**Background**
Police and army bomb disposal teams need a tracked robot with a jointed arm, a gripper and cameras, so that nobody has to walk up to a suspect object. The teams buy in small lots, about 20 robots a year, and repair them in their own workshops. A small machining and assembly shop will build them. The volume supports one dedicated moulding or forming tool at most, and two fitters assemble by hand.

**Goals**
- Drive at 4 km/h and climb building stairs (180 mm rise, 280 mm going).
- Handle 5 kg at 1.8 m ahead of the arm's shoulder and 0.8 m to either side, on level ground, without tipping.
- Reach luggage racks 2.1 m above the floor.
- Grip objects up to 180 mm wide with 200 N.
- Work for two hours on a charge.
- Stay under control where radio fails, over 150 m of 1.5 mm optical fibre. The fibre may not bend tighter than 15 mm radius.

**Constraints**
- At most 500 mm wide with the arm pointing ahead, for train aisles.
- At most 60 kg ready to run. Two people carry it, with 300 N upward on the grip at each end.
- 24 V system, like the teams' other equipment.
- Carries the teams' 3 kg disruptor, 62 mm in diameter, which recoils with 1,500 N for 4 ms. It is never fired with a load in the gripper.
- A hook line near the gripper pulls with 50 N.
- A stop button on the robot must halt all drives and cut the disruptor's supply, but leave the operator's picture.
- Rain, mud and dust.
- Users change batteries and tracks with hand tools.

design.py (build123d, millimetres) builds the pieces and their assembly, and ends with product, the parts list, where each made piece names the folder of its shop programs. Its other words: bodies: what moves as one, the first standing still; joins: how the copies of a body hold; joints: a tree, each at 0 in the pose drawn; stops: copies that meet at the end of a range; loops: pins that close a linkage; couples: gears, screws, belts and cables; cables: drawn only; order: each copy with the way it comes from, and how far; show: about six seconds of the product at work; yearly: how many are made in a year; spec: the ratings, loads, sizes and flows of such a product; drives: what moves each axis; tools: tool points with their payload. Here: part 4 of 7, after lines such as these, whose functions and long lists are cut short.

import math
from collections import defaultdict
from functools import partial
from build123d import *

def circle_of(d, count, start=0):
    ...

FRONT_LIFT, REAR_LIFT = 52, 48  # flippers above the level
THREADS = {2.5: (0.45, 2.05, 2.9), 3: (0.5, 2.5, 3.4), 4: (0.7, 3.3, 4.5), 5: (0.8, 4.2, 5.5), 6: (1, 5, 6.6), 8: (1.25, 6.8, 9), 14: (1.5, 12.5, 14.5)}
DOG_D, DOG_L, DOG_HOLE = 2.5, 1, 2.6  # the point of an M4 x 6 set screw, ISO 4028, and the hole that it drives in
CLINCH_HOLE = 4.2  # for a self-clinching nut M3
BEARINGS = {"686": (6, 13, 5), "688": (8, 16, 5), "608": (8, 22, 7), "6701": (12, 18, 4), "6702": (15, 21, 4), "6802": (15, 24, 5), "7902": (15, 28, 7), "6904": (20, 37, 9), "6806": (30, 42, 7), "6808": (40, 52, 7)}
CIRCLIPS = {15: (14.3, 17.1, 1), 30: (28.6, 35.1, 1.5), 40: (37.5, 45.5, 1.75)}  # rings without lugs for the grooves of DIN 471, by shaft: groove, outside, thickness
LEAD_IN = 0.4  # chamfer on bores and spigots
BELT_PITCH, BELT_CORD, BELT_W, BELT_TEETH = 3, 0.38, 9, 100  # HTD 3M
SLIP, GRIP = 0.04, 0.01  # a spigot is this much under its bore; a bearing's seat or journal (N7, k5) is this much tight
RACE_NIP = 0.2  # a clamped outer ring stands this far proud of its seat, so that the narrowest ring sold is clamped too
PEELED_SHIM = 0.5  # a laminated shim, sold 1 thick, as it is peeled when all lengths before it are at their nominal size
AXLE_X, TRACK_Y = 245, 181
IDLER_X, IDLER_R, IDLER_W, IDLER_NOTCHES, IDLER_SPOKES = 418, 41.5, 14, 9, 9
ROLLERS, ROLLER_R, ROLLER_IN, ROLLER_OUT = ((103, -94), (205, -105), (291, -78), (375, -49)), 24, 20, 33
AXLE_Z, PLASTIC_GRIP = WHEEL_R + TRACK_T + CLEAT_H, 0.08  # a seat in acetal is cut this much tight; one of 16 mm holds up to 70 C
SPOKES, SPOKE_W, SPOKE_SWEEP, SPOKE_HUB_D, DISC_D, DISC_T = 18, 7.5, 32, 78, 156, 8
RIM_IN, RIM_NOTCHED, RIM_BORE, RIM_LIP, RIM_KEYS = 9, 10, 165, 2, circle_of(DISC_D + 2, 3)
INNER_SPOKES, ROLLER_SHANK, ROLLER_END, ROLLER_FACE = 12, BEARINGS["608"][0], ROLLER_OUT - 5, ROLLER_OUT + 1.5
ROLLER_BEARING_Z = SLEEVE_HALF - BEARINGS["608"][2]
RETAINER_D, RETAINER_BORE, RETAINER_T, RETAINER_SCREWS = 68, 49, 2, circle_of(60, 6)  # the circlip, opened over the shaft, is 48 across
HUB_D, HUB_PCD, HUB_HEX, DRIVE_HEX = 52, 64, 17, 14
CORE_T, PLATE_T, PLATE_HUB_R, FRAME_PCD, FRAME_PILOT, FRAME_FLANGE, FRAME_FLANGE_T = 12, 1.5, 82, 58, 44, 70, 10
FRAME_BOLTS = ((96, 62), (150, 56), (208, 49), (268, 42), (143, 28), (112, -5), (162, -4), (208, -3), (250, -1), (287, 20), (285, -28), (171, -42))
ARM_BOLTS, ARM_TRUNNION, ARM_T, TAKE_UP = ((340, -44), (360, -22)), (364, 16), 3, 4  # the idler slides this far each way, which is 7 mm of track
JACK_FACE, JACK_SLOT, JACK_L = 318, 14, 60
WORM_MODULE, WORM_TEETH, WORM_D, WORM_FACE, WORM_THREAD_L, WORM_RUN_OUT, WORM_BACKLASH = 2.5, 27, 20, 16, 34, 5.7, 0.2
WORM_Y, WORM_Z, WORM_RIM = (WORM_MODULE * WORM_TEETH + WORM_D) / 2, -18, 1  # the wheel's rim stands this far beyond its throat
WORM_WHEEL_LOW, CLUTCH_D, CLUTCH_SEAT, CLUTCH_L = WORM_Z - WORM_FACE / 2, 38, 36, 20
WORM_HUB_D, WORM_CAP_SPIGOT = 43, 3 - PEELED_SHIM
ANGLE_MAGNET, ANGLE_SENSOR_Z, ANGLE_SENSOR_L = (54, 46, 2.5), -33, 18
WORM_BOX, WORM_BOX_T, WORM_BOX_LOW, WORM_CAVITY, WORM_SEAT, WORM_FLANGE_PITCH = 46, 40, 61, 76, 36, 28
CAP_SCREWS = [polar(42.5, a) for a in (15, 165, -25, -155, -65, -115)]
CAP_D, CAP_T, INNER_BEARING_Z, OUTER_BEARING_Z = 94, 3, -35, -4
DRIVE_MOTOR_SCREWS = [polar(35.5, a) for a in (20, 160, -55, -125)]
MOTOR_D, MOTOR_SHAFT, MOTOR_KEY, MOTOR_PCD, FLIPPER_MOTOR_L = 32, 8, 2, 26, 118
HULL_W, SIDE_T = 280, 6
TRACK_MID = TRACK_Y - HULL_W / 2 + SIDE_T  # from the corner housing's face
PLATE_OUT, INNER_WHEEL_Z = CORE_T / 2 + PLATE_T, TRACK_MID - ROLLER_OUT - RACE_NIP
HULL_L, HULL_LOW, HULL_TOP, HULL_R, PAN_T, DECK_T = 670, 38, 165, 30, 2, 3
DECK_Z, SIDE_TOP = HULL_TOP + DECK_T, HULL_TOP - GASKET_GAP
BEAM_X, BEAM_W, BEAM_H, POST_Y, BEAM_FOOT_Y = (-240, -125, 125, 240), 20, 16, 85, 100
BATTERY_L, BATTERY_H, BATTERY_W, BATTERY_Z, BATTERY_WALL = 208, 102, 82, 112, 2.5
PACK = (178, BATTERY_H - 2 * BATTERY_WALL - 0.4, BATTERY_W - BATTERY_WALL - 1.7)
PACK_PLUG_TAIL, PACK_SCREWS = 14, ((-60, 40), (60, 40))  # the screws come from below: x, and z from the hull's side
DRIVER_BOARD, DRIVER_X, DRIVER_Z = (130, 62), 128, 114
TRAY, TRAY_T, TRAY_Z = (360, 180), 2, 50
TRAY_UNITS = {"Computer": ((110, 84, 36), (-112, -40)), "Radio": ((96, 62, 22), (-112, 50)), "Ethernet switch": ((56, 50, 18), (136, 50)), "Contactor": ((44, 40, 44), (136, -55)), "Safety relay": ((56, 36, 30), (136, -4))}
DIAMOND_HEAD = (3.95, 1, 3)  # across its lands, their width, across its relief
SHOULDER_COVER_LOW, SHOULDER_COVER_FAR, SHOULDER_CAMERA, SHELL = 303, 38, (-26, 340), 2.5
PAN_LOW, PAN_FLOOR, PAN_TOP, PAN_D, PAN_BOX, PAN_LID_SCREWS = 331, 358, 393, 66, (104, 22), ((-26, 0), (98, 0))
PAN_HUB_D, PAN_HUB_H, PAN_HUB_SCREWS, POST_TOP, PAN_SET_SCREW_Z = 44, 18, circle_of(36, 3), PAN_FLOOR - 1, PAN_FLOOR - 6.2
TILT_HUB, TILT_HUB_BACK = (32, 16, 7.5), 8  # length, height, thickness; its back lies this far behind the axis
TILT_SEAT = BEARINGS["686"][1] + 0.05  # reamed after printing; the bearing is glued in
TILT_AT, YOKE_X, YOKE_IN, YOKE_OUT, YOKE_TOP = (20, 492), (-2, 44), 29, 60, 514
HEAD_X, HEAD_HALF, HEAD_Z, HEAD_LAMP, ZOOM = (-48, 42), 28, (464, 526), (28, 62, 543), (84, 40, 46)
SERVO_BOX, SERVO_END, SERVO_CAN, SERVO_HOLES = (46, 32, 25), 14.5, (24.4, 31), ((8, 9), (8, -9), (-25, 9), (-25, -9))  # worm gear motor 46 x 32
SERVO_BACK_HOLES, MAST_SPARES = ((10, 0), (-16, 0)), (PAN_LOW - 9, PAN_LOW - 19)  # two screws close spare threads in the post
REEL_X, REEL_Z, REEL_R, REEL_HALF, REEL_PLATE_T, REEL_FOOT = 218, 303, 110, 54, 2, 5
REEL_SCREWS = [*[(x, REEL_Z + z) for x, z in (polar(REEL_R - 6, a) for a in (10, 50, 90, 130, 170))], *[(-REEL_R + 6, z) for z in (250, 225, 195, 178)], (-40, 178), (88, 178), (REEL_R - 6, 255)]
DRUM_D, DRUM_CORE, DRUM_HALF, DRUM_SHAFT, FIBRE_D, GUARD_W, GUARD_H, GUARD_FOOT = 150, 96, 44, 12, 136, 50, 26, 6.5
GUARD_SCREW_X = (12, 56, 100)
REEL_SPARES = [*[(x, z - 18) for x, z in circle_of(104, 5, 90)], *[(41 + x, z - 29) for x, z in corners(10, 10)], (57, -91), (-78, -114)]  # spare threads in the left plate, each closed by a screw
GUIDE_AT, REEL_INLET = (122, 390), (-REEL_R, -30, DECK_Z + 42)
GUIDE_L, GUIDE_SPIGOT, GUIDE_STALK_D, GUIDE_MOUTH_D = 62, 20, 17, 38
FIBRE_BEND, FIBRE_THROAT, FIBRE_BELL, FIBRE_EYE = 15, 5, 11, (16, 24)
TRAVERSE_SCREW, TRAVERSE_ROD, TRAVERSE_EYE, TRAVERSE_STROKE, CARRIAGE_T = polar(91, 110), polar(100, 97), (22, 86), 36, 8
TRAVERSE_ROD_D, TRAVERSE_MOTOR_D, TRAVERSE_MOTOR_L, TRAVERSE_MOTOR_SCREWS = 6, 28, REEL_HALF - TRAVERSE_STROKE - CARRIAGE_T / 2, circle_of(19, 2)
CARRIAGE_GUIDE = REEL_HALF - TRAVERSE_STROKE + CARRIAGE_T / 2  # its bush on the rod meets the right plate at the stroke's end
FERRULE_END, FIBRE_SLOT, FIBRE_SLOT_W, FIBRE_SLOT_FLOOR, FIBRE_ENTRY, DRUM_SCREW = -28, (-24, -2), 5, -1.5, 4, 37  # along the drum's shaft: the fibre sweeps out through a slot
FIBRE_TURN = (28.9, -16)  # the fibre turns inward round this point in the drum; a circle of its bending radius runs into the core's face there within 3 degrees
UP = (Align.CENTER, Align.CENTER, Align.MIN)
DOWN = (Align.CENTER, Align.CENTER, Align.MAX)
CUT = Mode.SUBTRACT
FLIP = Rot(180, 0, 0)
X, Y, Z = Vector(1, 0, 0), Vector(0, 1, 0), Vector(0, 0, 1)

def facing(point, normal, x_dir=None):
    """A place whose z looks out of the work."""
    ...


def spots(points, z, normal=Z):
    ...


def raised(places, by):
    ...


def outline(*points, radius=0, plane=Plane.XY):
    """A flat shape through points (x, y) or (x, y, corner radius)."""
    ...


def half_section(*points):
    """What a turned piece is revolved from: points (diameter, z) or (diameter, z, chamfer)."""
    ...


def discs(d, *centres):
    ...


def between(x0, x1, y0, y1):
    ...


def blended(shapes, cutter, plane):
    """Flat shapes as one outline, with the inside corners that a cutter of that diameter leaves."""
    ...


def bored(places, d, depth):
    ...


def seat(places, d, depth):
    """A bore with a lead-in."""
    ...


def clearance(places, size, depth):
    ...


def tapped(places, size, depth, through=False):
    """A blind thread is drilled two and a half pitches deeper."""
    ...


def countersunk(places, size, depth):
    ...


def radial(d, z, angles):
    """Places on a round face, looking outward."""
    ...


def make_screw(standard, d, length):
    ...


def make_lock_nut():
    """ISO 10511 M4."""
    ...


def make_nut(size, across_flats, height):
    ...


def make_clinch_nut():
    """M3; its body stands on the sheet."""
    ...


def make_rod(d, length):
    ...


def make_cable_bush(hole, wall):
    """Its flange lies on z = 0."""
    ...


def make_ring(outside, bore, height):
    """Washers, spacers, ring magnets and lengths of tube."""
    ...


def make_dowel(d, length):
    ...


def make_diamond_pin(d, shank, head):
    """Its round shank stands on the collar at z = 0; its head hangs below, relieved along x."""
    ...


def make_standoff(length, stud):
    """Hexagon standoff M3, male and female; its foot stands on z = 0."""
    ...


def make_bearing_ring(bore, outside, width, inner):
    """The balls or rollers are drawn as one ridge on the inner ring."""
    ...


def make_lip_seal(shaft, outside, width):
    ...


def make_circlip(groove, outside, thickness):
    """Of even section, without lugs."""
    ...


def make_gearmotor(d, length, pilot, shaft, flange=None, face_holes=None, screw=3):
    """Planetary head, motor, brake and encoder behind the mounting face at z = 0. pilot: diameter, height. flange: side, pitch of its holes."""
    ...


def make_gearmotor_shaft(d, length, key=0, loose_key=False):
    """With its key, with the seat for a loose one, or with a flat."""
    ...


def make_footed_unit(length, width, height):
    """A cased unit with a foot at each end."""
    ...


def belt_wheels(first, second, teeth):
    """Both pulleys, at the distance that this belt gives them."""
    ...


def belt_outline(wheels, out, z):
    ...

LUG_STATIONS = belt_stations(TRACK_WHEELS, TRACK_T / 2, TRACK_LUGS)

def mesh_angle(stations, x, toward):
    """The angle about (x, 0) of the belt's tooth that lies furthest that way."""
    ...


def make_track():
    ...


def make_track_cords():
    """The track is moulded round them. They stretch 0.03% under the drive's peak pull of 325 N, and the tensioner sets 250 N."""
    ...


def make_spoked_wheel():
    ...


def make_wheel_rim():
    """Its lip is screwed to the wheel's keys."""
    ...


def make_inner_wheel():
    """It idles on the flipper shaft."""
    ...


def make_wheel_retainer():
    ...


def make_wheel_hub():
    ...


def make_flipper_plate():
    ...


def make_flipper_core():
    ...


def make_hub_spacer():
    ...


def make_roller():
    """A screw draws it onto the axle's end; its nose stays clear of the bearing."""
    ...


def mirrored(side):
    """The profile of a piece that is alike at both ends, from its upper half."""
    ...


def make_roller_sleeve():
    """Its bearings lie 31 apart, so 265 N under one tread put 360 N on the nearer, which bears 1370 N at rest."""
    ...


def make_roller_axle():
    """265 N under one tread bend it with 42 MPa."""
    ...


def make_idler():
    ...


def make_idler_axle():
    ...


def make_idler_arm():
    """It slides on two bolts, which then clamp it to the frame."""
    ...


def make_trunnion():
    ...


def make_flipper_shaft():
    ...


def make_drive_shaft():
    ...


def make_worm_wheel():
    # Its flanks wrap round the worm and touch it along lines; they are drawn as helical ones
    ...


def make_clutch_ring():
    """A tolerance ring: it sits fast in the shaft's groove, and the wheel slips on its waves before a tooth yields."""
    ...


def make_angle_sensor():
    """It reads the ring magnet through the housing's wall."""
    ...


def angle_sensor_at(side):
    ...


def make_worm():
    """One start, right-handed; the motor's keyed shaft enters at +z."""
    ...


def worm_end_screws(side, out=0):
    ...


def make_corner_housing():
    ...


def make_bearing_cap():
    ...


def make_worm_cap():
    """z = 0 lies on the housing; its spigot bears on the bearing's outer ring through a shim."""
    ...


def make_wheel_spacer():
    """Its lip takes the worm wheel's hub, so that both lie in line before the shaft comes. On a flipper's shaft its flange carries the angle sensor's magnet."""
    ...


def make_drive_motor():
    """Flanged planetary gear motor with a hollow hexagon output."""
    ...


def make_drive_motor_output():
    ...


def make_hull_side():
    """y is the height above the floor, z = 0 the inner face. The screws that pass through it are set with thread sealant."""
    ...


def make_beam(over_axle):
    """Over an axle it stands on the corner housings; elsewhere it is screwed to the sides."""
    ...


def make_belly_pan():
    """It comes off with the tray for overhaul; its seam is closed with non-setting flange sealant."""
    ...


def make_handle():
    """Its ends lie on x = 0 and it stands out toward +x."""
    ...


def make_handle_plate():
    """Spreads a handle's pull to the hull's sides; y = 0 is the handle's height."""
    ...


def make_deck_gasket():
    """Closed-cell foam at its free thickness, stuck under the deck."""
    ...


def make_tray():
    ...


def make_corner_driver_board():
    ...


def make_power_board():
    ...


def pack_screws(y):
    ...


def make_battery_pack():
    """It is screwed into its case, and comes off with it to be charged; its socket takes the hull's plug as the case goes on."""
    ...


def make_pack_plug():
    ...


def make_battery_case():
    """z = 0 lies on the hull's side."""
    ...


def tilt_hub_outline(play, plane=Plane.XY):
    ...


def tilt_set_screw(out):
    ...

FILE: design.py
def make_servo():
    """Worm gear motor; its shaft stands on z, its motor lies toward -x."""
    length, width, height = SERVO_BOX
    with BuildPart() as case:
        with BuildSketch():
            with Locations((SERVO_END - length / 2, 0)):
                RectangleRounded(length, width, 3)
        extrude(amount=-height)
        with Locations(facing((SERVO_END - length, 0, -height / 2), -X)):
            Cylinder(SERVO_CAN[0] / 2, SERVO_CAN[1], align=UP)
        bored(spots(SERVO_HOLES, 0), 3, 5)
        bored(spots(SERVO_BACK_HOLES, -height, -Z), 3, 6)
        bored([Pos()], 6.06, 10)
        bored([Pos(0, 0, -6)], 10.1, 3.1)
    return case.part


def pan_plan(inset, z):
    with BuildSketch(Plane.XY.offset(z)) as plan:
        Circle(PAN_D / 2 - inset)
        with Locations((PAN_BOX[0] / 2, 0)):
            RectangleRounded(PAN_BOX[0] - 2 * inset, 2 * (PAN_BOX[1] - inset), 5 - inset)
    return plan.sketch


def make_pan_housing():
    recess, access, hub_top = PAN_HUB_D + 0.2, 4.6, PAN_LOW + PAN_HUB_H
    slot = between(-recess, 0, -access / 2, access / 2) & discs(recess, (0, 0))  # the set screw's way lies open over the hub
    with BuildPart() as housing:
        extrude(pan_plan(0, PAN_FLOOR - 10), PAN_TOP - PAN_FLOOR + 10)
        extrude(pan_plan(SHELL, PAN_FLOOR), PAN_TOP - PAN_FLOOR, mode=CUT)
        with Locations(*spots(PAN_LID_SCREWS, PAN_FLOOR)):
            Cylinder(5, PAN_TOP - PAN_FLOOR, align=UP)
        bored(spots(PAN_LID_SCREWS, PAN_TOP), 2.2, 12)
        bored([Pos(0, 0, PAN_LOW) * FLIP], recess, PAN_HUB_H)
        bored([Pos(0, 0, PAN_FLOOR)], 18, 10)
        clearance(spots(PAN_HUB_SCREWS, PAN_FLOOR), 3, 10)
        bored(spots(PAN_HUB_SCREWS, PAN_FLOOR), 6.5, 4)
        bored(radial(PAN_D, PAN_SET_SCREW_Z, [180]), access, PAN_D / 2 - 5)
        extrude(Pos(0, 0, hub_top) * slot, PAN_SET_SCREW_Z - hub_top, dir=Z, mode=CUT)
        fixings = spots([(-x, y) for x, y in SERVO_HOLES[2:]], PAN_LOW, -Z)
        clearance(fixings, 3, PAN_FLOOR - PAN_LOW)
        bored(fixings, 6.5, PAN_FLOOR - 4 - PAN_LOW)
        bored([Pos(80, 0, PAN_FLOOR)], 9, 10)
    return housing.part


def tilt_frame(y):
    """On the tilt axis: z toward the right, x up."""
    return facing((TILT_AT[0], y, TILT_AT[1]), Y, Z)


def yoke_side(y, inset=0):
    return outline((YOKE_X[0] + inset, PAN_TOP + inset), (YOKE_X[1] - inset, PAN_TOP + inset), (YOKE_X[1] - inset, YOKE_TOP - inset), (YOKE_X[0] + inset, YOKE_TOP - inset), radius=5 - inset, plane=Plane.XZ.offset(-y))


YOKE_SCREWS = ((sum(YOKE_X) / 2, PAN_TOP + 12), (YOKE_X[1] - 5, PAN_TOP + 50))


def make_tilt_yoke():
    with BuildPart() as yoke:
        extrude(pan_plan(0, PAN_TOP), 4)
        extrude(yoke_side(-YOKE_IN), YOKE_OUT - YOKE_IN - 2, dir=-Y)
        with Locations((sum(YOKE_X) / 2, 0, PAN_TOP)):
            Box(YOKE_X[1] - YOKE_X[0] - 10, 2 * YOKE_IN, 22, align=UP)
        extrude(yoke_side(-YOKE_IN - 3, SHELL), YOKE_OUT, dir=-Y, mode=CUT)
        lugs = [facing((x, 2 - YOKE_OUT, z), -Y) for x, z in YOKE_SCREWS]
        with Locations(*lugs):
            Cylinder(4, YOKE_OUT - YOKE_IN - 4, align=DOWN)
        bored(lugs, 2.2, 12)
        bored([tilt_frame(-YOKE_IN)], 11, 3)
        bored(yoke_arm_screws(0), 2.2, 12)
        countersunk([tilt_frame(-YOKE_IN) * at for at in spots(SERVO_HOLES[2:], 0)], 3, 3)
        clearance(spots(PAN_LID_SCREWS, PAN_TOP + 4), 3, 4)
        bored([Pos(30, 0, PAN_TOP + 22)], 9, 22)
        bored([facing((30, 0, PAN_TOP + 14), Y)], 7, YOKE_IN + 4)
    return yoke.part


def yoke_arm_screws(out):
    return [facing((sum(YOKE_X) / 2 + x, YOKE_IN + out, PAN_TOP + 12), Y) for x in (-11, 11)]


def make_yoke_arm():
    with BuildPart() as arm:
        extrude(yoke_side(YOKE_IN), 6, dir=Y)
        with Locations((0, 0, PAN_TOP)):
            Box(2 * YOKE_X[1], 2 * YOKE_OUT, 4.2, align=UP, mode=CUT)
        bored([tilt_frame(YOKE_IN + 6)], BEARINGS["686"][1] - 2, 6)
        bored([tilt_frame(YOKE_IN) * FLIP], TILT_SEAT, BEARINGS["686"][2])
        clearance(yoke_arm_screws(6), 3, 6)
    return arm.part


def lid_motor_screws():
    return [tilt_frame(-YOKE_OUT) * at for at in spots(SERVO_BACK_HOLES, 0, -Z)]


def make_yoke_lid():
    """Two pads bear on the back of the tilt motor."""
    reach = YOKE_OUT - YOKE_IN - 3 - SERVO_BOX[2]
    with BuildPart() as lid:
        extrude(yoke_side(2 - YOKE_OUT), 2, dir=-Y)
        with Locations(*lid_motor_screws()):
            Cylinder(4, reach, align=DOWN)
        clearance([facing((x, -YOKE_OUT, z), -Y) for x, z in YOKE_SCREWS] + lid_motor_screws(), 3, reach)
    return lid.part


ZOOM_AT = (HEAD_X[0] + 3 + 0.3 * ZOOM[0], 0, sum(HEAD_Z) / 2 - ZOOM[2] / 2)


def make_camera_head():
    (front, back), (low, top), (lamp_d, _, lamp_z) = HEAD_X, HEAD_Z, HEAD_LAMP
    with BuildPart() as head:
        extrude(outline((-HEAD_HALF, low), (HEAD_HALF, low), (HEAD_HALF, top), (-HEAD_HALF, top), radius=4, plane=Plane.YZ.offset(front)), back - front, dir=X)
        chamfer(head.edges().group_by(Axis.X)[0], 2)
        with Locations((front + 3, 0, (low + top) / 2)):
            Box(back - front, ZOOM[1] + 0.4, ZOOM[2], align=(Align.MIN, Align.CENTER, Align.CENTER), mode=CUT)
        bored([facing((front, 0, (low + top) / 2), -X)], 32, 3)
        with Locations(facing((2, 0, lamp_z), X)):  # the lamp's clip
            Cylinder(lamp_d / 2 + 4, 28, align=UP)
        bored([facing((30, 0, lamp_z), X)], lamp_d + 0.1, 28)
        extrude(tilt_hub_outline(0.1, Plane(tilt_frame(-HEAD_HALF))), 8, dir=Y, mode=CUT)
        bored([tilt_frame(-HEAD_HALF) * tilt_set_screw(back - TILT_AT[0])], 4.4, back - TILT_AT[0] - TILT_HUB_BACK)
        bored([tilt_frame(HEAD_HALF)], 6.1, 8)
        clearance([Pos(*ZOOM_AT)], 4, 10)
        bored([Pos(ZOOM_AT[0], 0, low) * FLIP], 8.5, 3)
    return head.part


# Reel
def reel_side(y, inset=0):
    r = REEL_R - inset
    with BuildSketch(Plane.XZ.offset(-y)) as shape:
        with BuildLine():
            CenterArc((0, REEL_Z), r, 0, 180)
            Polyline((-r, REEL_Z), (-r, DECK_Z + REEL_FOOT), (r - 16, DECK_Z + REEL_FOOT), (r - 16, 228 + inset / 2), (r, 246 + inset / 2), (r, REEL_Z))
        make_face()
    return shape.sketch


def reel_screws(side, out=0):
    return [facing((x, side * (REEL_HALF + out), z), side * Y) for x, z in REEL_SCREWS]


def reel_axis(y):
    """z toward the left, x down."""
    return facing((0, y, REEL_Z), -Y, -Z)


TRAVERSE = facing((0, 0, REEL_Z), -Y, X)  # y up, z toward the left
REEL_WHEELS = belt_wheels(24, 24, BELT_TEETH)
REEL_MOTOR = REEL_WHEELS[1][0]
REEL_FEET = [(x - REEL_X, s * POST_Y) for x in BEAM_X[2:] for s in (-1, 1)]


def make_reel_shell():
    with BuildPart() as shell:
        extrude(reel_side(-REEL_HALF), 2 * REEL_HALF, dir=Y)
        with Locations(boss := facing((GUIDE_AT[0] - GUIDE_L + GUIDE_SPIGOT, 0, GUIDE_AT[1]), X)):  # for the fibre's guide
            Cylinder(FIBRE_EYE[0] / 2 + SHELL, 36, align=DOWN)
        extrude(reel_side(-REEL_HALF, 2), 2 * REEL_HALF, dir=Y, mode=CUT)
        with BuildPart():
            with Locations(*reel_screws(-1), *reel_screws(1)):
                Cylinder(5.5, 13, align=DOWN)
            extrude(reel_side(-REEL_HALF), 2 * REEL_HALF, dir=Y, mode=Mode.INTERSECT)
        with BuildSketch(Plane.XY.offset(DECK_Z)):
            with Locations((-8, 0)):
                Rectangle(2 * REEL_R - 16, 2 * REEL_HALF + 2 * REEL_PLATE_T)
                RectangleRounded(2 * REEL_R - 50, 2 * REEL_HALF - 24, 10, mode=CUT)
            with Locations(*[(x, 0) for x, y in REEL_FEET if y > 0]):
                SlotCenterToCenter(2 * POST_Y, 22, rotation=90)
        extrude(amount=REEL_FOOT)
        bored([boss], FIBRE_EYE[0] + 0.1, 36)
        with Locations((REEL_R + 3, 0, 280)):  # bumper
            Box(10, 40, 44)
        bored(reel_screws(-1) + reel_screws(1), 2.2, 11)
        clearance(spots(REEL_FEET, DECK_Z + REEL_FOOT), 6, REEL_FOOT)
        bored([facing(REEL_INLET, -X)], 10, 2.5)
    return shell.part


def on_reel_plate(side, points):
    return [facing((x, side * (REEL_HALF + REEL_PLATE_T), REEL_Z + z), side * Y) for x, z in points]


def traverse_motor_screws():
    return [(TRAVERSE_SCREW[0] + x, TRAVERSE_SCREW[1] + y) for x, y in TRAVERSE_MOTOR_SCREWS]


def make_reel_plate(side):
    """The left plate carries the motor, the right one is a grille."""
    axis = reel_axis(side * REEL_HALF + (0 if side > 0 else -REEL_PLATE_T))
    with BuildPart() as plate:
        extrude(reel_side(side * REEL_HALF), REEL_PLATE_T, dir=side * Y)
        clearance(reel_screws(side, REEL_PLATE_T), 3, REEL_PLATE_T)
        bored([axis], 20.2, REEL_PLATE_T)
        clearance([axis * at for at in spots(circle_of(29, 2, 90), 0)], 3, REEL_PLATE_T)
        clearance(on_reel_plate(side, [TRAVERSE_ROD]), 3, REEL_PLATE_T)
        if side < 0:
            clearance(on_reel_plate(side, traverse_motor_screws()), 3, REEL_PLATE_T)
            bored([axis * Pos(REEL_MOTOR, 0)], 14.2, REEL_PLATE_T)
            clearance([axis * Pos(REEL_MOTOR + x, y) for x, y in circle_of(22, 4, 45)], 3, REEL_PLATE_T)
            bored([axis * Pos(*p) for p in guard_screws()] + on_reel_plate(side, REEL_SPARES), CLINCH_HOLE, REEL_PLATE_T)
        else:
            with BuildSketch(Plane(axis)):
                with PolarLocations(0, 28):
                    add(outline((56, -3.8), (94, -8), (94, 8), (56, 3.8), radius=2))
            extrude(amount=-REEL_PLATE_T, mode=CUT)
    return plate.part


def guard_screws():
    return [(x, s * (GUARD_W / 2 - 5.5)) for x in GUARD_SCREW_X for s in (-1, 1)]


def make_belt_guard():
    def plan(inset):
        return belt_outline([(0, 0, GUARD_W / 2), (REEL_MOTOR - 9, 0, GUARD_W / 2)], -inset, 0)

    with BuildPart() as guard:
        extrude(plan(0), GUARD_H)
        fillet(guard.edges().group_by(Axis.Z)[-1], 3)
        extrude(plan(2), GUARD_H - 2, mode=CUT)
        with Locations(*guard_screws()):
            Cylinder(4.4, GUARD_H - 2, align=UP)
        clearance(spots(guard_screws(), GUARD_H), 3, GUARD_H)
        bored(spots(guard_screws(), GUARD_H), 6.4, GUARD_H - GUARD_FOOT)
    return guard.part


def make_reel_bearing_housing():
    """z = 0 lies on the plate's inner face, +z points into the reel."""
    with BuildPart() as housing:
        revolve(half_section((13, -2), (20, -2, 0.3), (20, 0), (36, 0), (36, 6, LEAD_IN), (16 - GRIP, 6, 0.3), (16 - GRIP, 1), (13, 1)), Axis.Z)
        tapped(spots(circle_of(29, 2, 90), 6), 3, 6, through=True)
    return housing.part


def make_drum():
    bore = DRUM_SHAFT + 0.3
    with BuildPart() as drum:
        revolve(half_section((bore, -DRUM_HALF), (DRUM_D, -DRUM_HALF), (DRUM_D, 2 - DRUM_HALF), (DRUM_CORE, 3 - DRUM_HALF), (DRUM_CORE, DRUM_HALF - 3), (DRUM_D, DRUM_HALF - 2), (DRUM_D, DRUM_HALF), (bore, DRUM_HALF), (bore, DRUM_HALF - 14),
                             (22, DRUM_HALF - 14), (22, DRUM_HALF - 3), (DRUM_CORE - 5, DRUM_HALF - 3), (DRUM_CORE - 5, 3 - DRUM_HALF), (22, 3 - DRUM_HALF), (22, 14 - DRUM_HALF), (bore, 14 - DRUM_HALF)), Axis.Z)
        bored(spots(circle_of(58, 5), DRUM_HALF), 26, 2 * DRUM_HALF)
        x, y = FIBRE_TURN
        extrude(Pos(0, 0, FIBRE_ENTRY - 5) * (between(x, DRUM_CORE / 2, y - 10, y + 22) & discs(DRUM_CORE - 3, (0, 0))), 10, dir=Z)
        with BuildSketch(Plane.XY.offset(FIBRE_ENTRY - 1.5)):  # the groove that leads the fibre in
            with Locations((x, y)):
                Circle(FIBRE_BEND + 4)
                Circle(FIBRE_BEND, mode=CUT)
            with Locations((x, y - 7)):
                Rectangle(60, 40, align=(Align.CENTER, Align.MAX), mode=CUT)
        extrude(amount=3, mode=CUT)
        clearance(radial(DRUM_CORE + 2, DRUM_SCREW, [0]), 3, DRUM_CORE / 2)
        bored(radial(DRUM_CORE + 2, DRUM_SCREW, [0]), 7, DRUM_CORE / 2 - 9)
    return drum.part


def make_drum_shaft():
    """+z is the belt's end."""
    bearing, end, journal = REEL_HALF - 6, REEL_HALF + REEL_PLATE_T + 22, 8 + GRIP  # m5
    with BuildPart() as shaft:
        revolve(half_section((0, -REEL_HALF), (journal, -REEL_HALF, 0.3), (journal, -bearing), (10.4, -bearing), (DRUM_SHAFT, 2 - bearing), (DRUM_SHAFT, bearing - 2), (10.4, bearing),
                             (journal, bearing), (journal, REEL_HALF), (7.98, REEL_HALF + 0.5), (7.98, end, LEAD_IN), (0, end)), Axis.Z)
        with Locations((4, 0, end)):
            Box(1.02, 8, 12, align=DOWN, mode=CUT)
        bored([Pos(0, 0, -REEL_HALF) * FLIP], 4, REEL_HALF + FIBRE_SLOT[0] + 1)
        with BuildSketch(Plane.YZ.offset(FIBRE_SLOT_FLOOR)):
            with Locations((0, sum(FIBRE_SLOT) / 2)):
                SlotCenterToCenter(FIBRE_SLOT[1] - FIBRE_SLOT[0], FIBRE_SLOT_W, rotation=90)
        extrude(amount=DRUM_SHAFT, mode=CUT)
        tapped(radial(DRUM_SHAFT, DRUM_SCREW, [0]), 3, DRUM_SHAFT, through=True)
    return shaft.part


def make_rotary_joint(rotor):
    """z = 0 is the drum shaft's end; the rotor's ferrule reaches into it."""
    with BuildPart() as joint:
        if rotor:
            revolve(half_section((0, -14), (7, -14), (7, -10), (4 - SLIP, -10), (4 - SLIP, REEL_HALF + FERRULE_END), (0, REEL_HALF + FERRULE_END)), Axis.Z)
        else:
            revolve(half_section((4.1, -0.3), (12.9, -0.3), (12.9, -2), (17, -2), (17, -18, 1), (0, -18), (0, -14.1), (7.1, -14.1), (7.1, -9.9), (4.1, -9.9)), Axis.Z)
    return joint.part


def make_traverse_motor():
    """Its screw stands out of the face at z = 0; it is held by its back."""
    with BuildPart() as case:
        revolve(half_section((0, -TRAVERSE_MOTOR_L), (TRAVERSE_MOTOR_D, -TRAVERSE_MOTOR_L, 0.5), (TRAVERSE_MOTOR_D, 0, 1), (5.06, 0), (5.06, -3), (9.1, -3), (9.1, -6.1), (0, -6.1)), Axis.Z)
        bored(spots(TRAVERSE_MOTOR_SCREWS, -TRAVERSE_MOTOR_L, -Z), 3, 5)
    return case.part


def make_traverse_screw():
    with BuildPart() as screw:
        revolve(half_section((0, -6.05), (9, -6.05), (9, -3.05), (5, -3.05), (5, 2 * TRAVERSE_STROKE + CARRIAGE_T + 2, 0.5), (0, 2 * TRAVERSE_STROKE + CARRIAGE_T + 2)), Axis.Z)
    return screw.part


def make_traverse_rod():
    """It keeps the carriage from turning."""
    with BuildPart() as rod:
        revolve(half_section((0, -REEL_HALF), (TRAVERSE_ROD_D, -REEL_HALF, LEAD_IN), (TRAVERSE_ROD_D, REEL_HALF, LEAD_IN), (0, REEL_HALF)), Axis.Z)
        tapped([Pos(0, 0, REEL_HALF), Pos(0, 0, -REEL_HALF) * FLIP], 3, 7)
    return rod.part


def make_carriage():
    (x, y), (d, length) = TRAVERSE_EYE, FIBRE_EYE
    half = d / 2 + SHELL
    boss = between(x - length / 2, x + length / 2, y - half, y + half)
    arms = [belt_outline([(*TRAVERSE_ROD, TRAVERSE_ROD_D), end], 0, 0) for end in ((*TRAVERSE_SCREW, 5.5), (-3, y + half - 2, 4), (x - 2, y + half + 3, 4))]
    with BuildPart() as carriage:
        extrude(blended([*arms, boss], 6, Plane.XY.offset(-CARRIAGE_T / 2)), CARRIAGE_T, dir=Z)
        extrude(boss, half, both=True)
        extrude(discs(13, (0, REEL_R - 6)), half, both=True, mode=CUT)  # to pass the shell's top screw boss on its way in
        with Locations((*TRAVERSE_ROD, 0)):
            Cylinder(TRAVERSE_ROD_D - 0.5, CARRIAGE_GUIDE - CARRIAGE_T / 2, align=DOWN)
        tapped(spots([TRAVERSE_SCREW], CARRIAGE_T / 2), 5, CARRIAGE_T, through=True)
        bored(spots([TRAVERSE_ROD], CARRIAGE_T / 2), TRAVERSE_ROD_D + 0.2, CARRIAGE_GUIDE)
        bored([facing((x + length / 2, y, 0), X)], d - PLASTIC_GRIP, length + 5)
    return carriage.part


def bell_mouths(first, second):
    """Cuts a throat that opens both ways with the fibre's bending radius. Each end: z of the throat's end, z of the mouth."""
    with BuildSketch(Plane.XZ) as way:
        with BuildLine():
            for throat, mouth in (first, second):
                flare = FIBRE_THROAT / 2 + FIBRE_BEND - math.sqrt(FIBRE_BEND**2 - (mouth - throat)**2)
                TangentArc((FIBRE_THROAT / 2, throat), (flare, mouth), tangent=(0, mouth - throat))
                Line((flare, mouth), (0, mouth))
            Line((0, first[1]), (0, second[1]))
            Line((FIBRE_THROAT / 2, first[0]), (FIBRE_THROAT / 2, second[0]))
        make_face()
    revolve(way.sketch, Axis.Z, mode=CUT)


def make_fibre_eye():
    """Polished and hard anodised; the fibre may meet it at 47 degrees, and does at 43 from the bare core and 36 at the stroke's ends."""
    d, length = FIBRE_EYE
    with BuildPart() as eye:
        revolve(mirrored([(0, length / 2), (d, length / 2, 0.3)]), Axis.Z)
        bell_mouths(*[(side * (length / 2 - FIBRE_BELL), side * length / 2) for side in (-1, 1)])
    return eye.part


def make_fibre_guide():
    """Polished and hard anodised. Its outer mouth, at z = 0, lets the fibre leave at up to 90 degrees as the robot turns."""
    spigot = FIBRE_EYE[0]
    with BuildPart() as guide:
        revolve(half_section((0, -GUIDE_L), (spigot, -GUIDE_L, 0.3), (spigot, GUIDE_SPIGOT - GUIDE_L), (GUIDE_STALK_D, GUIDE_SPIGOT - GUIDE_L), (GUIDE_STALK_D, -FIBRE_BEND - 3), (GUIDE_MOUTH_D, -3), (GUIDE_MOUTH_D, 0, 0.6), (0, 0)), Axis.Z)
        bell_mouths((FIBRE_BELL - GUIDE_L, -GUIDE_L), (-FIBRE_BEND, 0))
    return guide.part


# What is fitted where, and in which order
pieces, makers, places, bodies = {}, {}, defaultdict(list), defaultdict(list)
joins, joints, couples, loops, stops, drives, cables = [], [], [], [], [], [], []
BLACK, BRIGHT, PLASTIC, RUBBER = "#19191c paint", "aluminium", "#1b1b1e plastic", "black rubber"
AL6061, AL7075, AL5052, ACETAL = "aluminium 6061-T6", "aluminium 7075-T6", "aluminium 5052-H32", "acetal (POM)"


def made(name, maker, material, finish=BLACK, **more):
    makers[name], pieces[name] = maker, {"folder": name.lower().replace(" ", "_"), "material": material, "finish": finish, **more}


def bought(name, maker, sold_as, **more):
    makers[name], pieces[name] = maker, {"bought": sold_as, **more}
    return name


def threads_at(places, size, depth, male=False):
    return [{"male": male, "d": size, "pitch": THREADS[size][0], "from": numbers(at.position), "to": numbers((at * Pos(0, 0, -depth)).position)} for at in places]


def numbers(vector):
    return [round(v, 4) for v in vector]


def join(how, first, *others):
    joins.extend([first, other, how] for other in others)

class Stage:
    """A sub-assembly that is built on the bench, in a frame of its own."""

    def __init__(self, name, frame, body, steps=None):
        self.name, self.frame, self.body, self.steps = name, frame, body, [] if steps is None else steps

    def at(self, place, body=None):
        """The same bench, seen from another frame."""
        return Stage(self.name, self.frame * place, body or self.body, self.steps)

    def point(self, *p):
        return numbers((self.frame * Pos(*p)).position)

    def way(self, v):
        return numbers((self.frame * Pos(v)).position - self.frame.position)

    def copy(self, piece, place=Pos(), body=None):
        places[piece].append(self.frame * place)
        bodies[body or self.body].append(name := f"{piece}-{len(places[piece])}")
        return name

    def step(self, copies, way=Z, travel=60, **more):
        move = {"path": [self.way(leg) for leg in way]} if isinstance(way, list) else {"from": self.way(way), "travel": travel}
        self.steps.append({"put": copies, **(move if self.steps and "in_place" not in more else {}), **more})

    def put(self, piece, place=Pos(), way=Z, travel=60, body=None, **more):
        self.step([name := self.copy(piece, place, body)], way, travel, **more)
        return name

    def put_all(self, piece, places, travel=30, body=None):
        """Each copy comes along its own z."""
        by_way = defaultdict(list)
        for place in places:
            by_way[tuple(numbers(Plane(place).z_dir))].append(self.copy(piece, place, body))
        for way, copies in by_way.items():
            self.step(copies, Vector(way), travel)
        return [name for copies in by_way.values() for name in copies]

    def screws(self, standard, d, length, places, body=None, finish=None, travel=None, around=False):
        """around: they stand round a tube, and each comes in from its own side."""
        kind = {"ISO4762": "Cap screw", "ISO7380": "Button screw", "ISO10642": "Countersunk screw", "ISO4026": "Set screw", "TAPPING": "Tapping screw"}[standard]
        finish = finish or ("zinc steel" if standard == "ISO4762" else "stainless steel")
        size = f"{'' if standard == 'TAPPING' else 'M'}{d}x{length}"
        name = bought(f"{'Black ' + kind.lower() if 'black' in finish else kind} {size}", lambda: make_screw(standard, d, length), f"{standard} {size}", finish=finish)
        if around:
            return [self.put(name, at, [Z * (length + 2), Vector(at.position.X, at.position.Y) * 3], body=body) for at in places]
        return self.put_all(name, places, travel or length + 2, body)

    def dog_screws(self, holes, body=None):
        """holes: their mouths on the shaft."""
        return self.put_all("Dog screw M4x6", raised(holes, 6 - DOG_L - 0.01), 10, body)

    def standoffs(self, length, places, stud=5):
        threads = threads_at([Pos()], 3, stud, male=True) + threads_at([Pos(0, 0, length)], 3, min(length - 1, 6))
        name = bought(f"Standoff M3x{length}" + " short stud" * (stud < 5), lambda: make_standoff(length, stud), f"hexagon standoff M3 x {length}, male and female, stud {stud} long",
                      material="brass", finish="nickel", grams=round(0.3 + 0.17 * length, 1), threads=threads)
        return self.put_all(name, places, 8)

    def spare_threads(self, plate, places, thickness):
        join("press", plate, *self.put_all("Clinch nut M3", [at * FLIP * Pos(0, 0, thickness) for at in places], 5))
        self.screws("ISO7380", 3, thickness + 2, places)

    def cable_bush(self, hole, wall, place, holder, body=None):
        name = bought(f"Cable bush {hole}", lambda: make_cable_bush(hole, wall), f"nylon cable bush for a {hole} mm hole", material="PA6", finish=PLASTIC, grams=round(0.03 * hole, 1))
        join("press", holder, *self.put_all(name, [place], wall + 4, body))

    def bearing(self, size, z, turning, way=Z, travel=40, seat=None, shaft=None, outer_body=None):
        """Both rings; the inner one belongs to the body that is turning."""
        bore, outside, width = BEARINGS[size]
        listed = size in ("686", "688", "608", "6802")
        sold_as = f"BEARING {size}" if listed else f"{'angular contact' if size == '7902' else 'sealed'} ball bearing {size}, {bore} x {outside} x {width}"
        rings = []
        for inner, body in ((False, outer_body), (True, turning)):
            data = {} if listed else {"material": "bearing steel", "finish": "steel", "grams": round((outside**2 - bore**2) * width * (0.0018 if inner else 0.0026))}
            name = bought(f"Bearing {size} {'inner' if inner else 'outer'} ring", lambda inner=inner: make_bearing_ring(bore, outside, width, inner), sold_as, **data)
            rings.append(self.copy(name, Pos(0, 0, z), body))
        self.step(rings, way, travel)
        for ring, mate in zip(rings, (seat, shaft)):
            if mate:
                join("press", ring, mate)
        return rings

    def motor(self, name, turning, way=-Z, travel=40, spin=0):
        """Case and output shaft of a gearmotor."""
        self.step(parts := [self.copy(f"{name} case"), self.copy(f"{name} shaft", Rot(0, 0, spin), turning)], way, travel)
        return parts

    def add(self, other, way=Z, travel=100, **more):
        first = not self.steps
        self.steps.append({"group": other.name, "steps": other.steps})
        self.step([f"@{other.name}"], way, travel, **more)
        if first:
            self.steps[-1] = {"put": [f"@{other.name}"]}

    def hinge(self, name, on, moves=None, at=(0, 0, 0), axis=Z, **more):
        joints.append({"name": name, "type": "hinge", "on": on, "moves": moves or name, "at": self.point(*at), "axis": self.way(axis), **more})

    def via(self, *stations):
        """Points of a cable's way: (x, y, z), or (x, y, z, direction)."""
        return [(self.body, Vector(self.point(*s[:3])), Vector(self.way(Vector(s[3]))) if s[3:] else None) for s in stations]


def gearmotor(name, sold_as, grams, case, shaft, threads=None):
    bought(f"{name} case", case, sold_as, material="steel", finish="grey steel", grams=round(0.96 * grams), **({"threads": threads} if threads else {}))
    bought(f"{name} shaft", shaft, sold_as, material="steel", finish="steel", grams=round(0.04 * grams))


def dowel(d, length):
    return bought(f"Dowel pin {d}x{length}", lambda: make_dowel(d, length), f"hardened dowel pin {d} m6 x {length}, stainless steel, ISO 8734", material="stainless steel 420", finish="stainless steel", grams=round(0.0061 * d * d * length, 1))


def diamond_pin(d, shank, head):
    return bought(f"Diamond pin {d}x{head}", lambda: make_diamond_pin(d, shank, head), f"hardened diamond locating pin with collar, shank {d} m6 x {shank}, head {DIAMOND_HEAD[0]} x {head}, stainless steel",
                  material="stainless steel 420", finish="stainless steel", grams=round(0.0061 * d * d * (shank + 2 + 0.6 * head), 1))


def circlip(shaft):
    groove, outside, thickness = CIRCLIPS[shaft]
    return bought(f"Circlip {shaft}", lambda: make_circlip(groove, outside, thickness), f"retaining ring of even section without lugs, for a {shaft} mm shaft, groove {groove} x {thickness + 0.1:g}", material="spring steel", finish="blackened steel",
                  grams=round(0.005 * (outside**2 - groove**2) * thickness, 1), flexible=True)


def peeled_shim(name, outside, bore):
    return bought(name, lambda: make_ring(outside, bore, PEELED_SHIM), f"laminated shim for a {round(outside)} mm bore, peels by 0.025 from 1 thick", material="stainless steel", finish="stainless steel",
                  grams=round(0.0062 * (outside**2 - bore**2) * PEELED_SHIM, 1))


def drive(joint, motor, rated, peak, speed, brake=True):
    drives.append({"joint": joint, "by": motor, "rated": rated, "peak": peak, "speed": speed, "brake": brake})


def cable(d, *runs):
    way, through = [station for run in runs for station in run], []
    for k, (body, point, heading) in enumerate(way):
        if heading is None:
            heading = sum(((b[1] - a[1]).normalized() for a, b in zip(way[max(k - 1, 0):k + 1], way[max(k, 1):k + 2])), Vector())
        through.append([body, numbers(point), numbers(heading.normalized())])
    cables.append({"d": d, "finish": RUBBER, "through": through})


bodies["hull"] = []
robot = Stage("robot", Pos(), "hull")
bought("Lock nut M4", make_lock_nut, "ISO10511 M4", finish="stainless steel")
bought("Clinch nut M3", make_clinch_nut, "CLINCH M3", finish="zinc steel")
bought("Dog screw M4x6", lambda: make_screw("ISO4028", 4, 6), "set screw with dog point M4 x 6, ISO 4028, 45H", material="alloy steel", finish="blackened steel", grams=0.4, threads=threads_at([Pos()], 4, 6 - DOG_L, male=True))


made("Track", make_track, "rubber NR", "#2e2c27 rubber")
bought("Track cords", make_track_cords, "endless ply of aramid cords, 64 x 1, dipped for bonding to rubber, 20 kN", material="aramid fabric", finish="#8a7a3a fabric", grams=95, flexible=True)
made("Spoked wheel", make_spoked_wheel, AL6061, BRIGHT)
made("Wheel rim", make_wheel_rim, ACETAL, PLASTIC)
made("Inner wheel", make_inner_wheel, ACETAL, PLASTIC)
made("Wheel retainer", make_wheel_retainer, AL6061)
made("Wheel hub", make_wheel_hub, AL7075)
made("Flipper plate", make_flipper_plate, AL7075)
made("Flipper core", make_flipper_core, ACETAL, PLASTIC)
made("Hub spacer", make_hub_spacer, AL6061)
made("Roller", make_roller, ACETAL, PLASTIC)
made("Roller sleeve", make_roller_sleeve, AL7075)
made("Roller axle", make_roller_axle, AL7075, BRIGHT)
made("Idler", make_idler, ACETAL, PLASTIC)
made("Idler axle", make_idler_axle, "stainless steel 303", "stainless steel")
made("Idler arm", make_idler_arm, AL7075)
made("Trunnion", make_trunnion, "stainless steel 303", "stainless steel")
made("Flipper shaft", make_flipper_shaft, AL7075)
made("Drive shaft", make_drive_shaft, "alloy steel 42CrMo4", "blackened steel")
bought("Worm wheel", make_worm_wheel, "throated worm wheel, module 2.5, 27 teeth, for a 20 mm worm, aluminium bronze, bored 38", material="aluminium bronze", finish="bronze", grams=235)
bought("Clutch ring", make_clutch_ring, f"tolerance ring {CLUTCH_D} x {CLUTCH_L} as torque limiter, slips at 150 N m", material="spring steel", finish="steel", grams=8, flexible=True)
bought("Flipper magnet", lambda: make_ring(*ANGLE_MAGNET), "ring magnet {} x {} x {}, magnetised across, for an absolute encoder".format(*ANGLE_MAGNET), material="neodymium", finish="nickel", grams=14)
bought("Angle sensor", make_angle_sensor, "absolute magnetic angle sensor M6, 3.3 V, for a ring magnet", material="brass", finish="nickel", grams=6, threads=threads_at([Pos()], 6, ANGLE_SENSOR_L, male=True))
made("Worm", make_worm, "alloy steel 42CrMo4", "steel")
made("Corner housing", make_corner_housing, AL6061, BRIGHT)
made("Bearing cap", make_bearing_cap, AL6061)
made("Worm cap", make_worm_cap, AL6061)
made("Wheel spacer", make_wheel_spacer, AL7075, BRIGHT)
bought("Shaft seal", lambda: make_lip_seal(40, 50, 4), "rotary shaft seal 40 x 50 x 4, NBR", material="rubber NBR", finish=RUBBER, grams=4)
bought("Tensioner rod", lambda: make_rod(6, JACK_L), f"ROD M6x{JACK_L}", finish="stainless steel")
bought("Nut M6", lambda: make_nut(6, 10, 5.2), "ISO4032 M6", finish="stainless steel")
bought("Hub washer", lambda: make_ring(23, 8.4, 4), "thick washer DIN 6340 M8", material="steel", finish="blackened steel", grams=11)
gearmotor("Drive motor", "brushless planetary gear motor 62 mm, 24 V 200 W, 30 to 1, 140 rpm, 12 N m, with spring brake and encoder", 950, make_drive_motor, make_drive_motor_output)
gearmotor("Flipper motor", "brushless planetary gear motor 32 mm, 24 V 80 W, 35 to 1, 90 rpm, 6.5 N m, with spring brake and encoder", 400,
          lambda: make_gearmotor(MOTOR_D, FLIPPER_MOTOR_L, (28, 3), MOTOR_SHAFT, flange=(34, WORM_FLANGE_PITCH)), lambda: make_gearmotor_shaft(MOTOR_SHAFT - 0.02, 15, MOTOR_KEY))


def fit_worm(box, housing, name, side, angle):
    """Worm, wheel and bearings, packed with worm gear grease. The motor will sit at x = side; angle: where the wheel's first tooth points.
    Gives the motor's frame, its shaft's angle and the wheel."""
    axis = box.at(facing((0, WORM_Y, WORM_Z), side * X, -Y))
    tooth = (90 - angle + 180 / WORM_TEETH) % (360 / WORM_TEETH) - 180 / WORM_TEETH
    spin = -side * tooth * WORM_TEETH
    worm = axis.put("Worm", Rot(0, 0, spin), travel=100, body=f"{name} worm")
    # the wheel's rim passes the worm before the bearings centre that
    wheel = box.put("Worm wheel", Rot(0, 0, angle), travel=45, body=name, lead=math.pi * WORM_D * WORM_TEETH, at=box.point(0, 0, 0), aside={worm: box.way(1.4 * Y)})
    axis.bearing("7902", WORM_SEAT, f"{name} worm", Z, 15, housing, worm)
    axis.bearing("7902", -WORM_SEAT - 7, f"{name} worm", -Z, 15, housing, worm)
    axis.hinge(f"{name} worm", box.body)
    couples.append({"follows": f"{name} worm", "drive": name, "ratio": side * WORM_TEETH, "between": [worm, wheel]})
    return axis.at(Pos(0, 0, WORM_BOX) * FLIP), -spin, wheel


def fit_worm_cap(box, side):
    """It goes on after the motor, whose pilot backs the other bearing. The depth to the outer ring is measured, and the shim is peeled to leave the worm 0.03 of end float at most."""
    end = box.at(facing((-side * WORM_BOX, WORM_Y, WORM_Z), -side * X, Y))
    end.put(peeled_shim("Worm shim", 27.8, 23), Pos(0, 0, -WORM_CAP_SPIGOT - PEELED_SHIM), travel=10)
    end.put("Worm cap", travel=10)
    box.screws("ISO4762", 3, 8, worm_end_screws(-side, 3))


def fit_clutch_ring(bench, shaft):
    join("snap", ring := bench.put("Clutch ring", Pos(0, 0, WORM_WHEEL_LOW + 1.1), -Z, 40), shaft)
    return ring


def fit_cap(box, name):
    """The bearing cap with its bearing and seal. Gives the bearing's inner ring.
    The depth from the cap's seat to the stack of bearing, spacer and wheel is measured first, and the shim is peeled to leave the shaft 0.05 to 0.1 of end float."""
    unit = Stage(f"{name} cap", box.frame, box.body)
    cap = unit.put("Bearing cap")
    unit.put(peeled_shim("Cap shim", 51.8, 47.6), Pos(0, 0, OUTER_BEARING_Z + BEARINGS["6808"][2]), -Z, 15)
    inner = unit.bearing("6808", OUTER_BEARING_Z, name, -Z, 15, cap)[1]
    join("press", unit.put("Shaft seal", Pos(0, 0, SIDE_T + CAP_T - 4), travel=10), cap)
    box.add(unit, travel=20)
    return inner


def fit_circlip(bench, size, z, shaft, body=None, travel=20, way=-Z):
    """Its upper face lies at z."""
    join("snap", bench.put(circlip(size), Pos(0, 0, z - CIRCLIPS[size][2]), way, travel, body), shaft)


def wheel_bench(frame, hand, body, toward):
    """frame: the track unit's; toward: 1 for the outer wheel."""
    return Stage(f"{body} wheel", frame * Pos(0, 0, TRACK_MID), body).at((Pos() if toward > 0 else FLIP) * Pos(0, 0, ROLLER_OUT - DISC_T) * Rot(0, 0, hand * toward * mesh_angle(LUG_STATIONS, 0, -1)))


def flipper_spindle(name, frame, hand, spin):
    """Both shafts with the inner wheel and the clutch ring. Gives the bench, the flipper shaft, the ring and the wheel."""
    body, wheel_body = f"{name} flipper", f"{name} drive"
    unit = Stage(f"{name} spindle", frame, body)
    shaft = unit.put("Flipper shaft")
    drive_shaft = unit.put("Drive shaft", spin, travel=140, body=wheel_body)
    unit.bearing("6904", TRACK_MID - 5, wheel_body, Z, 45, shaft, drive_shaft, outer_body=body)
    disc = wheel_bench(frame, hand, f"{name} inner wheel", -1)
    wheel = disc.put("Inner wheel")
    disc.bearing("6808", DISC_T + RACE_NIP - BEARINGS["6808"][2], body, Z, 15, wheel, shaft, outer_body=disc.body)
    disc.put("Wheel retainer", Pos(0, 0, DISC_T + RACE_NIP), travel=10)
    disc.screws("ISO7380", 3, 10, spots(RETAINER_SCREWS, DISC_T + RACE_NIP + RETAINER_T))
    unit.add(disc, -Z, 100)
    fit_circlip(unit, 40, INNER_WHEEL_Z, shaft, travel=70)
    unit.hinge(disc.body, body, at=(0, 0, TRACK_MID - ROLLER_OUT + DISC_T / 2))
    return unit, shaft, fit_clutch_ring(unit, shaft), wheel


def fit_track_unit(unit, name, hand, spin, inner_rim):
    """Onto the spindle, once that is in the hull. unit: z outward from the corner housing, x toward the idler. hand: 1 if the rollers lie toward -y."""
    body, wheel_body = unit.body, f"{name} drive"
    mid = unit.at(Pos(0, 0, TRACK_MID))
    flat = mid if hand > 0 else mid.at(FLIP)
    outer, inner = (Z, -Z) if hand > 0 else (-Z, Z)

    # frame, idler and rollers
    frame_bench = Stage(f"{name} frame", flat.frame, body)
    core = frame_bench.put("Flipper core")
    sleeves = frame_bench.put_all("Roller sleeve", spots(ROLLERS, 0))
    join("press", core, *sleeves)
    frame_bench.put("Flipper plate", Pos(0, 0, CORE_T / 2 if hand < 0 else -PLATE_OUT), inner, 40)
    frame_bench.put("Hub spacer", Pos() if hand > 0 else FLIP, outer, 30)
    frame_bench.put("Flipper plate", Pos(0, 0, CORE_T / 2 if hand > 0 else -PLATE_OUT), outer, 40)
    frame_bench.screws("ISO7380", 4, 22, spots(FRAME_BOLTS, hand * PLATE_OUT, outer))
    frame_bench.put_all("Lock nut M4", spots(FRAME_BOLTS, -hand * PLATE_OUT, inner), 12)
    hub = Stage(f"{name} idler", flat.frame * Pos(IDLER_X, 0), body)
    axle = hub.put("Idler axle")
    idler = hub.put("Idler", Rot(0, 0, mesh_angle(LUG_STATIONS, IDLER_X, 1)), travel=20, body=f"{name} idler")
    hub.bearing("688", 2, body, Z, 12, idler, axle, outer_body=f"{name} idler")
    hub.bearing("688", -7, body, -Z, 12, idler, axle, outer_body=f"{name} idler")
    hub.hinge(f"{name} idler", body)
    jack = Stage(f"{name} tensioner", flat.frame, body)
    jack.put("Trunnion", Pos(*ARM_TRUNNION))
    jack.put("Tensioner rod", facing((ARM_TRUNNION[0] + 6.5 - JACK_L, ARM_TRUNNION[1], 0), -X), -X, 15)
    for out in (5.2, 0):  # one nut pushes against the frame, the other locks it
        jack.put("Nut M6", facing((JACK_FACE + out, ARM_TRUNNION[1], 0), X, Y), -X, 25)
    frame_bench.add(jack, X, 70)
    frame_bench.add(hub, X, 30)
    frame_bench.put("Idler arm", Pos(0, 0, PLATE_OUT), Z, 30)
    frame_bench.put("Idler arm", Pos(0, 0, -PLATE_OUT - ARM_T), -Z, 30)
    frame_bench.screws("ISO7380", 4, 10, [at for way in (Z, -Z) for at in spots([(IDLER_X, 0)], way.Z * (PLATE_OUT + ARM_T), way)])
    frame_bench.screws("ISO7380", 4, 28, spots(ARM_BOLTS, hand * (PLATE_OUT + ARM_T), outer))
    frame_bench.put_all("Lock nut M4", spots(ARM_BOLTS, -hand * (PLATE_OUT + ARM_T), inner), 12)
    rollers = []
    for k, (at, sleeve) in enumerate(zip(ROLLERS, sleeves), 1):
        spot, roller = frame_bench.at(Pos(*at)), f"{name} roller {k}"
        axle = spot.put("Roller axle", body=roller)
        for end in (spot, spot.at(FLIP)):
            end.bearing("608", ROLLER_BEARING_Z, roller, Z, 20, sleeve, axle)
        for end in (spot, spot.at(FLIP)):
            tread = end.put("Roller", travel=15, body=roller)
            end.screws("ISO10642", 4, 16, [Pos(0, 0, ROLLER_FACE)], roller, "blackened steel")
        spot.hinge(roller, body)
        rollers.append((roller, tread))
    unit.add(frame_bench, travel=80)
    mid.screws("ISO7380", 5, 25, spots(circle_of(FRAME_PCD, 6), PLATE_OUT))

    # track and outer wheel
    mid.put("Wheel hub", spin, travel=40, body=wheel_body)
    mid.put("Hub washer", Pos(0, 0, ROLLER_OUT - 2), travel=10, body=wheel_body)
    mid.screws("ISO7380", 8, 16, [Pos(0, 0, ROLLER_OUT + 2)], wheel_body)
    cords = flat.put("Track cords", in_place="wound")
    track = flat.put("Track", in_place="wound")  # the endless track is pulled on sideways over the slackened idler
    join("overmould", track, cords)
    disc = wheel_bench(unit.frame, hand, wheel_body, 1)  # the lugs cannot pass its rim, so it goes in under the slack track, notches first
    disc.put("Spoked wheel")
    rim = disc.put("Wheel rim", travel=25)
    disc.screws("ISO7380", 3, 8, spots(RIM_KEYS, DISC_T + RIM_LIP), finish="blackened steel")
    unit.add(disc, Z, 40)
    unit.at(unit.frame.inverse() * disc.frame).screws("ISO7380", 5, 16, spots(circle_of(HUB_PCD, 6), DISC_T), wheel_body, "blackened steel")
    for follower, copy in ((f"{name} idler", idler), (f"{name} inner wheel", inner_rim), *rollers):
        couples.append({"follows": follower, "drive": wheel_body, "between": [copy, rim], "belt": track})


def corner(side_bench, name, end, side):
    """end: -1 front, 1 rear; side: -1 left, 1 right."""
    body, lift = f"{name} flipper", FRONT_LIFT if end < 0 else REAR_LIFT
    box = side_bench.at(facing((end * AXLE_X, side * (HULL_W / 2 - SIDE_T), AXLE_Z), side * Y, side * X))
    hand = -end * side
    angle = -lift if hand < 0 else 180 + lift
    gear = Stage(f"{name} worm gear", box.frame, "hull")
    housing = gear.put("Corner housing")
    far_ring = gear.bearing("6806", INNER_BEARING_Z, body, Z, 40, housing)[1]
    spacer = gear.put("Wheel spacer", travel=35, body=body)
    join("glue", gear.put("Flipper magnet", Pos(0, 0, WORM_WHEEL_LOW), travel=35, body=body), spacer)
    motor_bench, spin, wheel = fit_worm(gear, housing, body, hand, angle)
    motor = motor_bench.motor("Flipper motor", f"{body} worm", travel=20, spin=spin)
    gear.screws("ISO4762", 3, 10, worm_end_screws(hand, 4))
    fit_worm_cap(gear, hand)
    gear.put_all("Angle sensor", [angle_sensor_at(hand)], 25)
    box.add(gear, -Z, 60)
    inner_ring = fit_cap(box, body)
    box.screws("ISO7380", 4, 16, spots(CAP_SCREWS, SIDE_T + CAP_T))
    box.hinge(body, "hull", range=sorted(hand * (a - lift) for a in (-60, 110)))
    drive(body, motor, 100, 150, 20)

    # The clutch ring goes in with 8 kN. The press bears on the shaft's bare flange, and a tube through the motor's pilot bore backs the inner ring of the 6806, so no ball carries any of it.
    unit, spin = box.at(Rot(0, 0, angle), body), Rot(0, 0, hand * mesh_angle(LUG_STATIONS, 0, -1))
    spindle, shaft, clutch, inner_wheel = flipper_spindle(name, unit.frame, hand, spin)
    box.add(spindle, Z, 90)
    join("press", shaft, inner_ring, far_ring)
    join("press", clutch, wheel)
    join("glue", spacer, shaft)
    fit_circlip(box, 30, INNER_BEARING_Z, shaft, body)
    fit_track_unit(unit, name, hand, spin, inner_wheel)
    face = box.at(Pos(0, 0, -WORM_BOX_T))
    face.step(track_motor := [face.copy("Drive motor case"), face.copy("Drive motor shaft", Rot(0, 0, angle) * spin, f"{name} drive")], -Z, 25)
    face.screws("ISO4762", 4, 12, spots(DRIVE_MOTOR_SCREWS, -6, -Z))
    box.hinge(f"{name} drive", "hull", at=(0, 0, -WORM_BOX_T - 8))
    drive(f"{name} drive", track_motor, 12, 30, 840)


made("Hull side", make_hull_side, AL7075)
made("Cross beam", partial(make_beam, False), AL7075, BRIGHT)
made("Axle beam", partial(make_beam, True), AL7075, BRIGHT)
made("Belly pan", make_belly_pan, AL5052)
made("Handle", make_handle, "aluminium 6061-T4")
made("Handle plate", make_handle_plate, AL6061, BRIGHT)
made("Deck gasket", make_deck_gasket, "foam", "black foam")
made("Tray", make_tray, AL5052, BRIGHT)
made("Battery case", make_battery_case, "PA12", PLASTIC)
made("Corner driver board", make_corner_driver_board, "FR4", "green plastic")
made("Power board", make_power_board, "FR4", "green plastic")
bought("Battery pack", make_battery_pack, "sealed lithium-ion battery pack 25.2 V 12 Ah 300 Wh, 30 A, for parallel use, with protection board and thermistor", material="ABS", finish="blue plastic", grams=1750,
       threads=threads_at(pack_screws(-PACK[1] / 2), 4, 8))
bought("Pack plug", make_pack_plug, "blind-mate panel plug M14, 2 poles 40 A, sealed flange, IP67", material="PBT", finish="black plastic", grams=16, threads=[{"male": True, "d": 14, "pitch": 1, "from": [0, 0, 0], "to": [0, 0, -PACK_PLUG_TAIL]}])
bought("Socket nut", lambda: make_nut(14, 18, 3), "panel nut M14 x 1", material="brass", finish="nickel", grams=3, threads=[{"male": False, "d": 14, "pitch": 1, "from": [0, 0, 0], "to": [0, 0, 3]}])
bought("Tray mount", lambda: make_ring(8, 3, TRAY_Z - HULL_LOW - PAN_T), "round spacer M3 x 10, tapped through", material="aluminium", finish=BRIGHT, grams=1.2, threads=threads_at([Pos(0, 0, 10)], 3, 10))
for unit_name, sold_as, grams in (("Computer", "embedded computer 12 V 15 W with CAN, RS-485, video inputs and inertial unit", 330), ("Radio", "mesh radio 2.4 GHz 12 V 8 W", 150),
                                  ("Ethernet switch", "Ethernet switch 5 V 2 W, five ports and fibre port", 45), ("Contactor", "dc contactor 24 V coil, 100 A, with mirror contact", 140),
                                  ("Safety relay", "safety relay 24 V 2 W, two stop channels, monitored reset, contactor feedback", 90)):
    bought(unit_name, lambda size=TRAY_UNITS[unit_name][0]: make_footed_unit(*size), sold_as, material="aluminium", finish="grey paint", grams=grams)


def side_frame(side):
    return facing((0, side * (HULL_W / 2 - SIDE_T), 0), side * Y, -side * X)


def driver_frame(end, side):
    return facing((end * DRIVER_X, side * (HULL_W / 2 - SIDE_T), DRIVER_Z), -side * Y, side * X)


def hull_side(side):
    name = "left" if side < 0 else "right"
    bench = Stage(f"{name} side", Pos(), "hull")
    plate = bench.at(side_frame(side))
    plate.put("Hull side")
    plate.put("Pack plug", Pos(0, BATTERY_Z, SIDE_T), travel=20)
    plate.put("Socket nut", Pos(0, BATTERY_Z) * FLIP, -Z, 15)
    return bench, plate, name
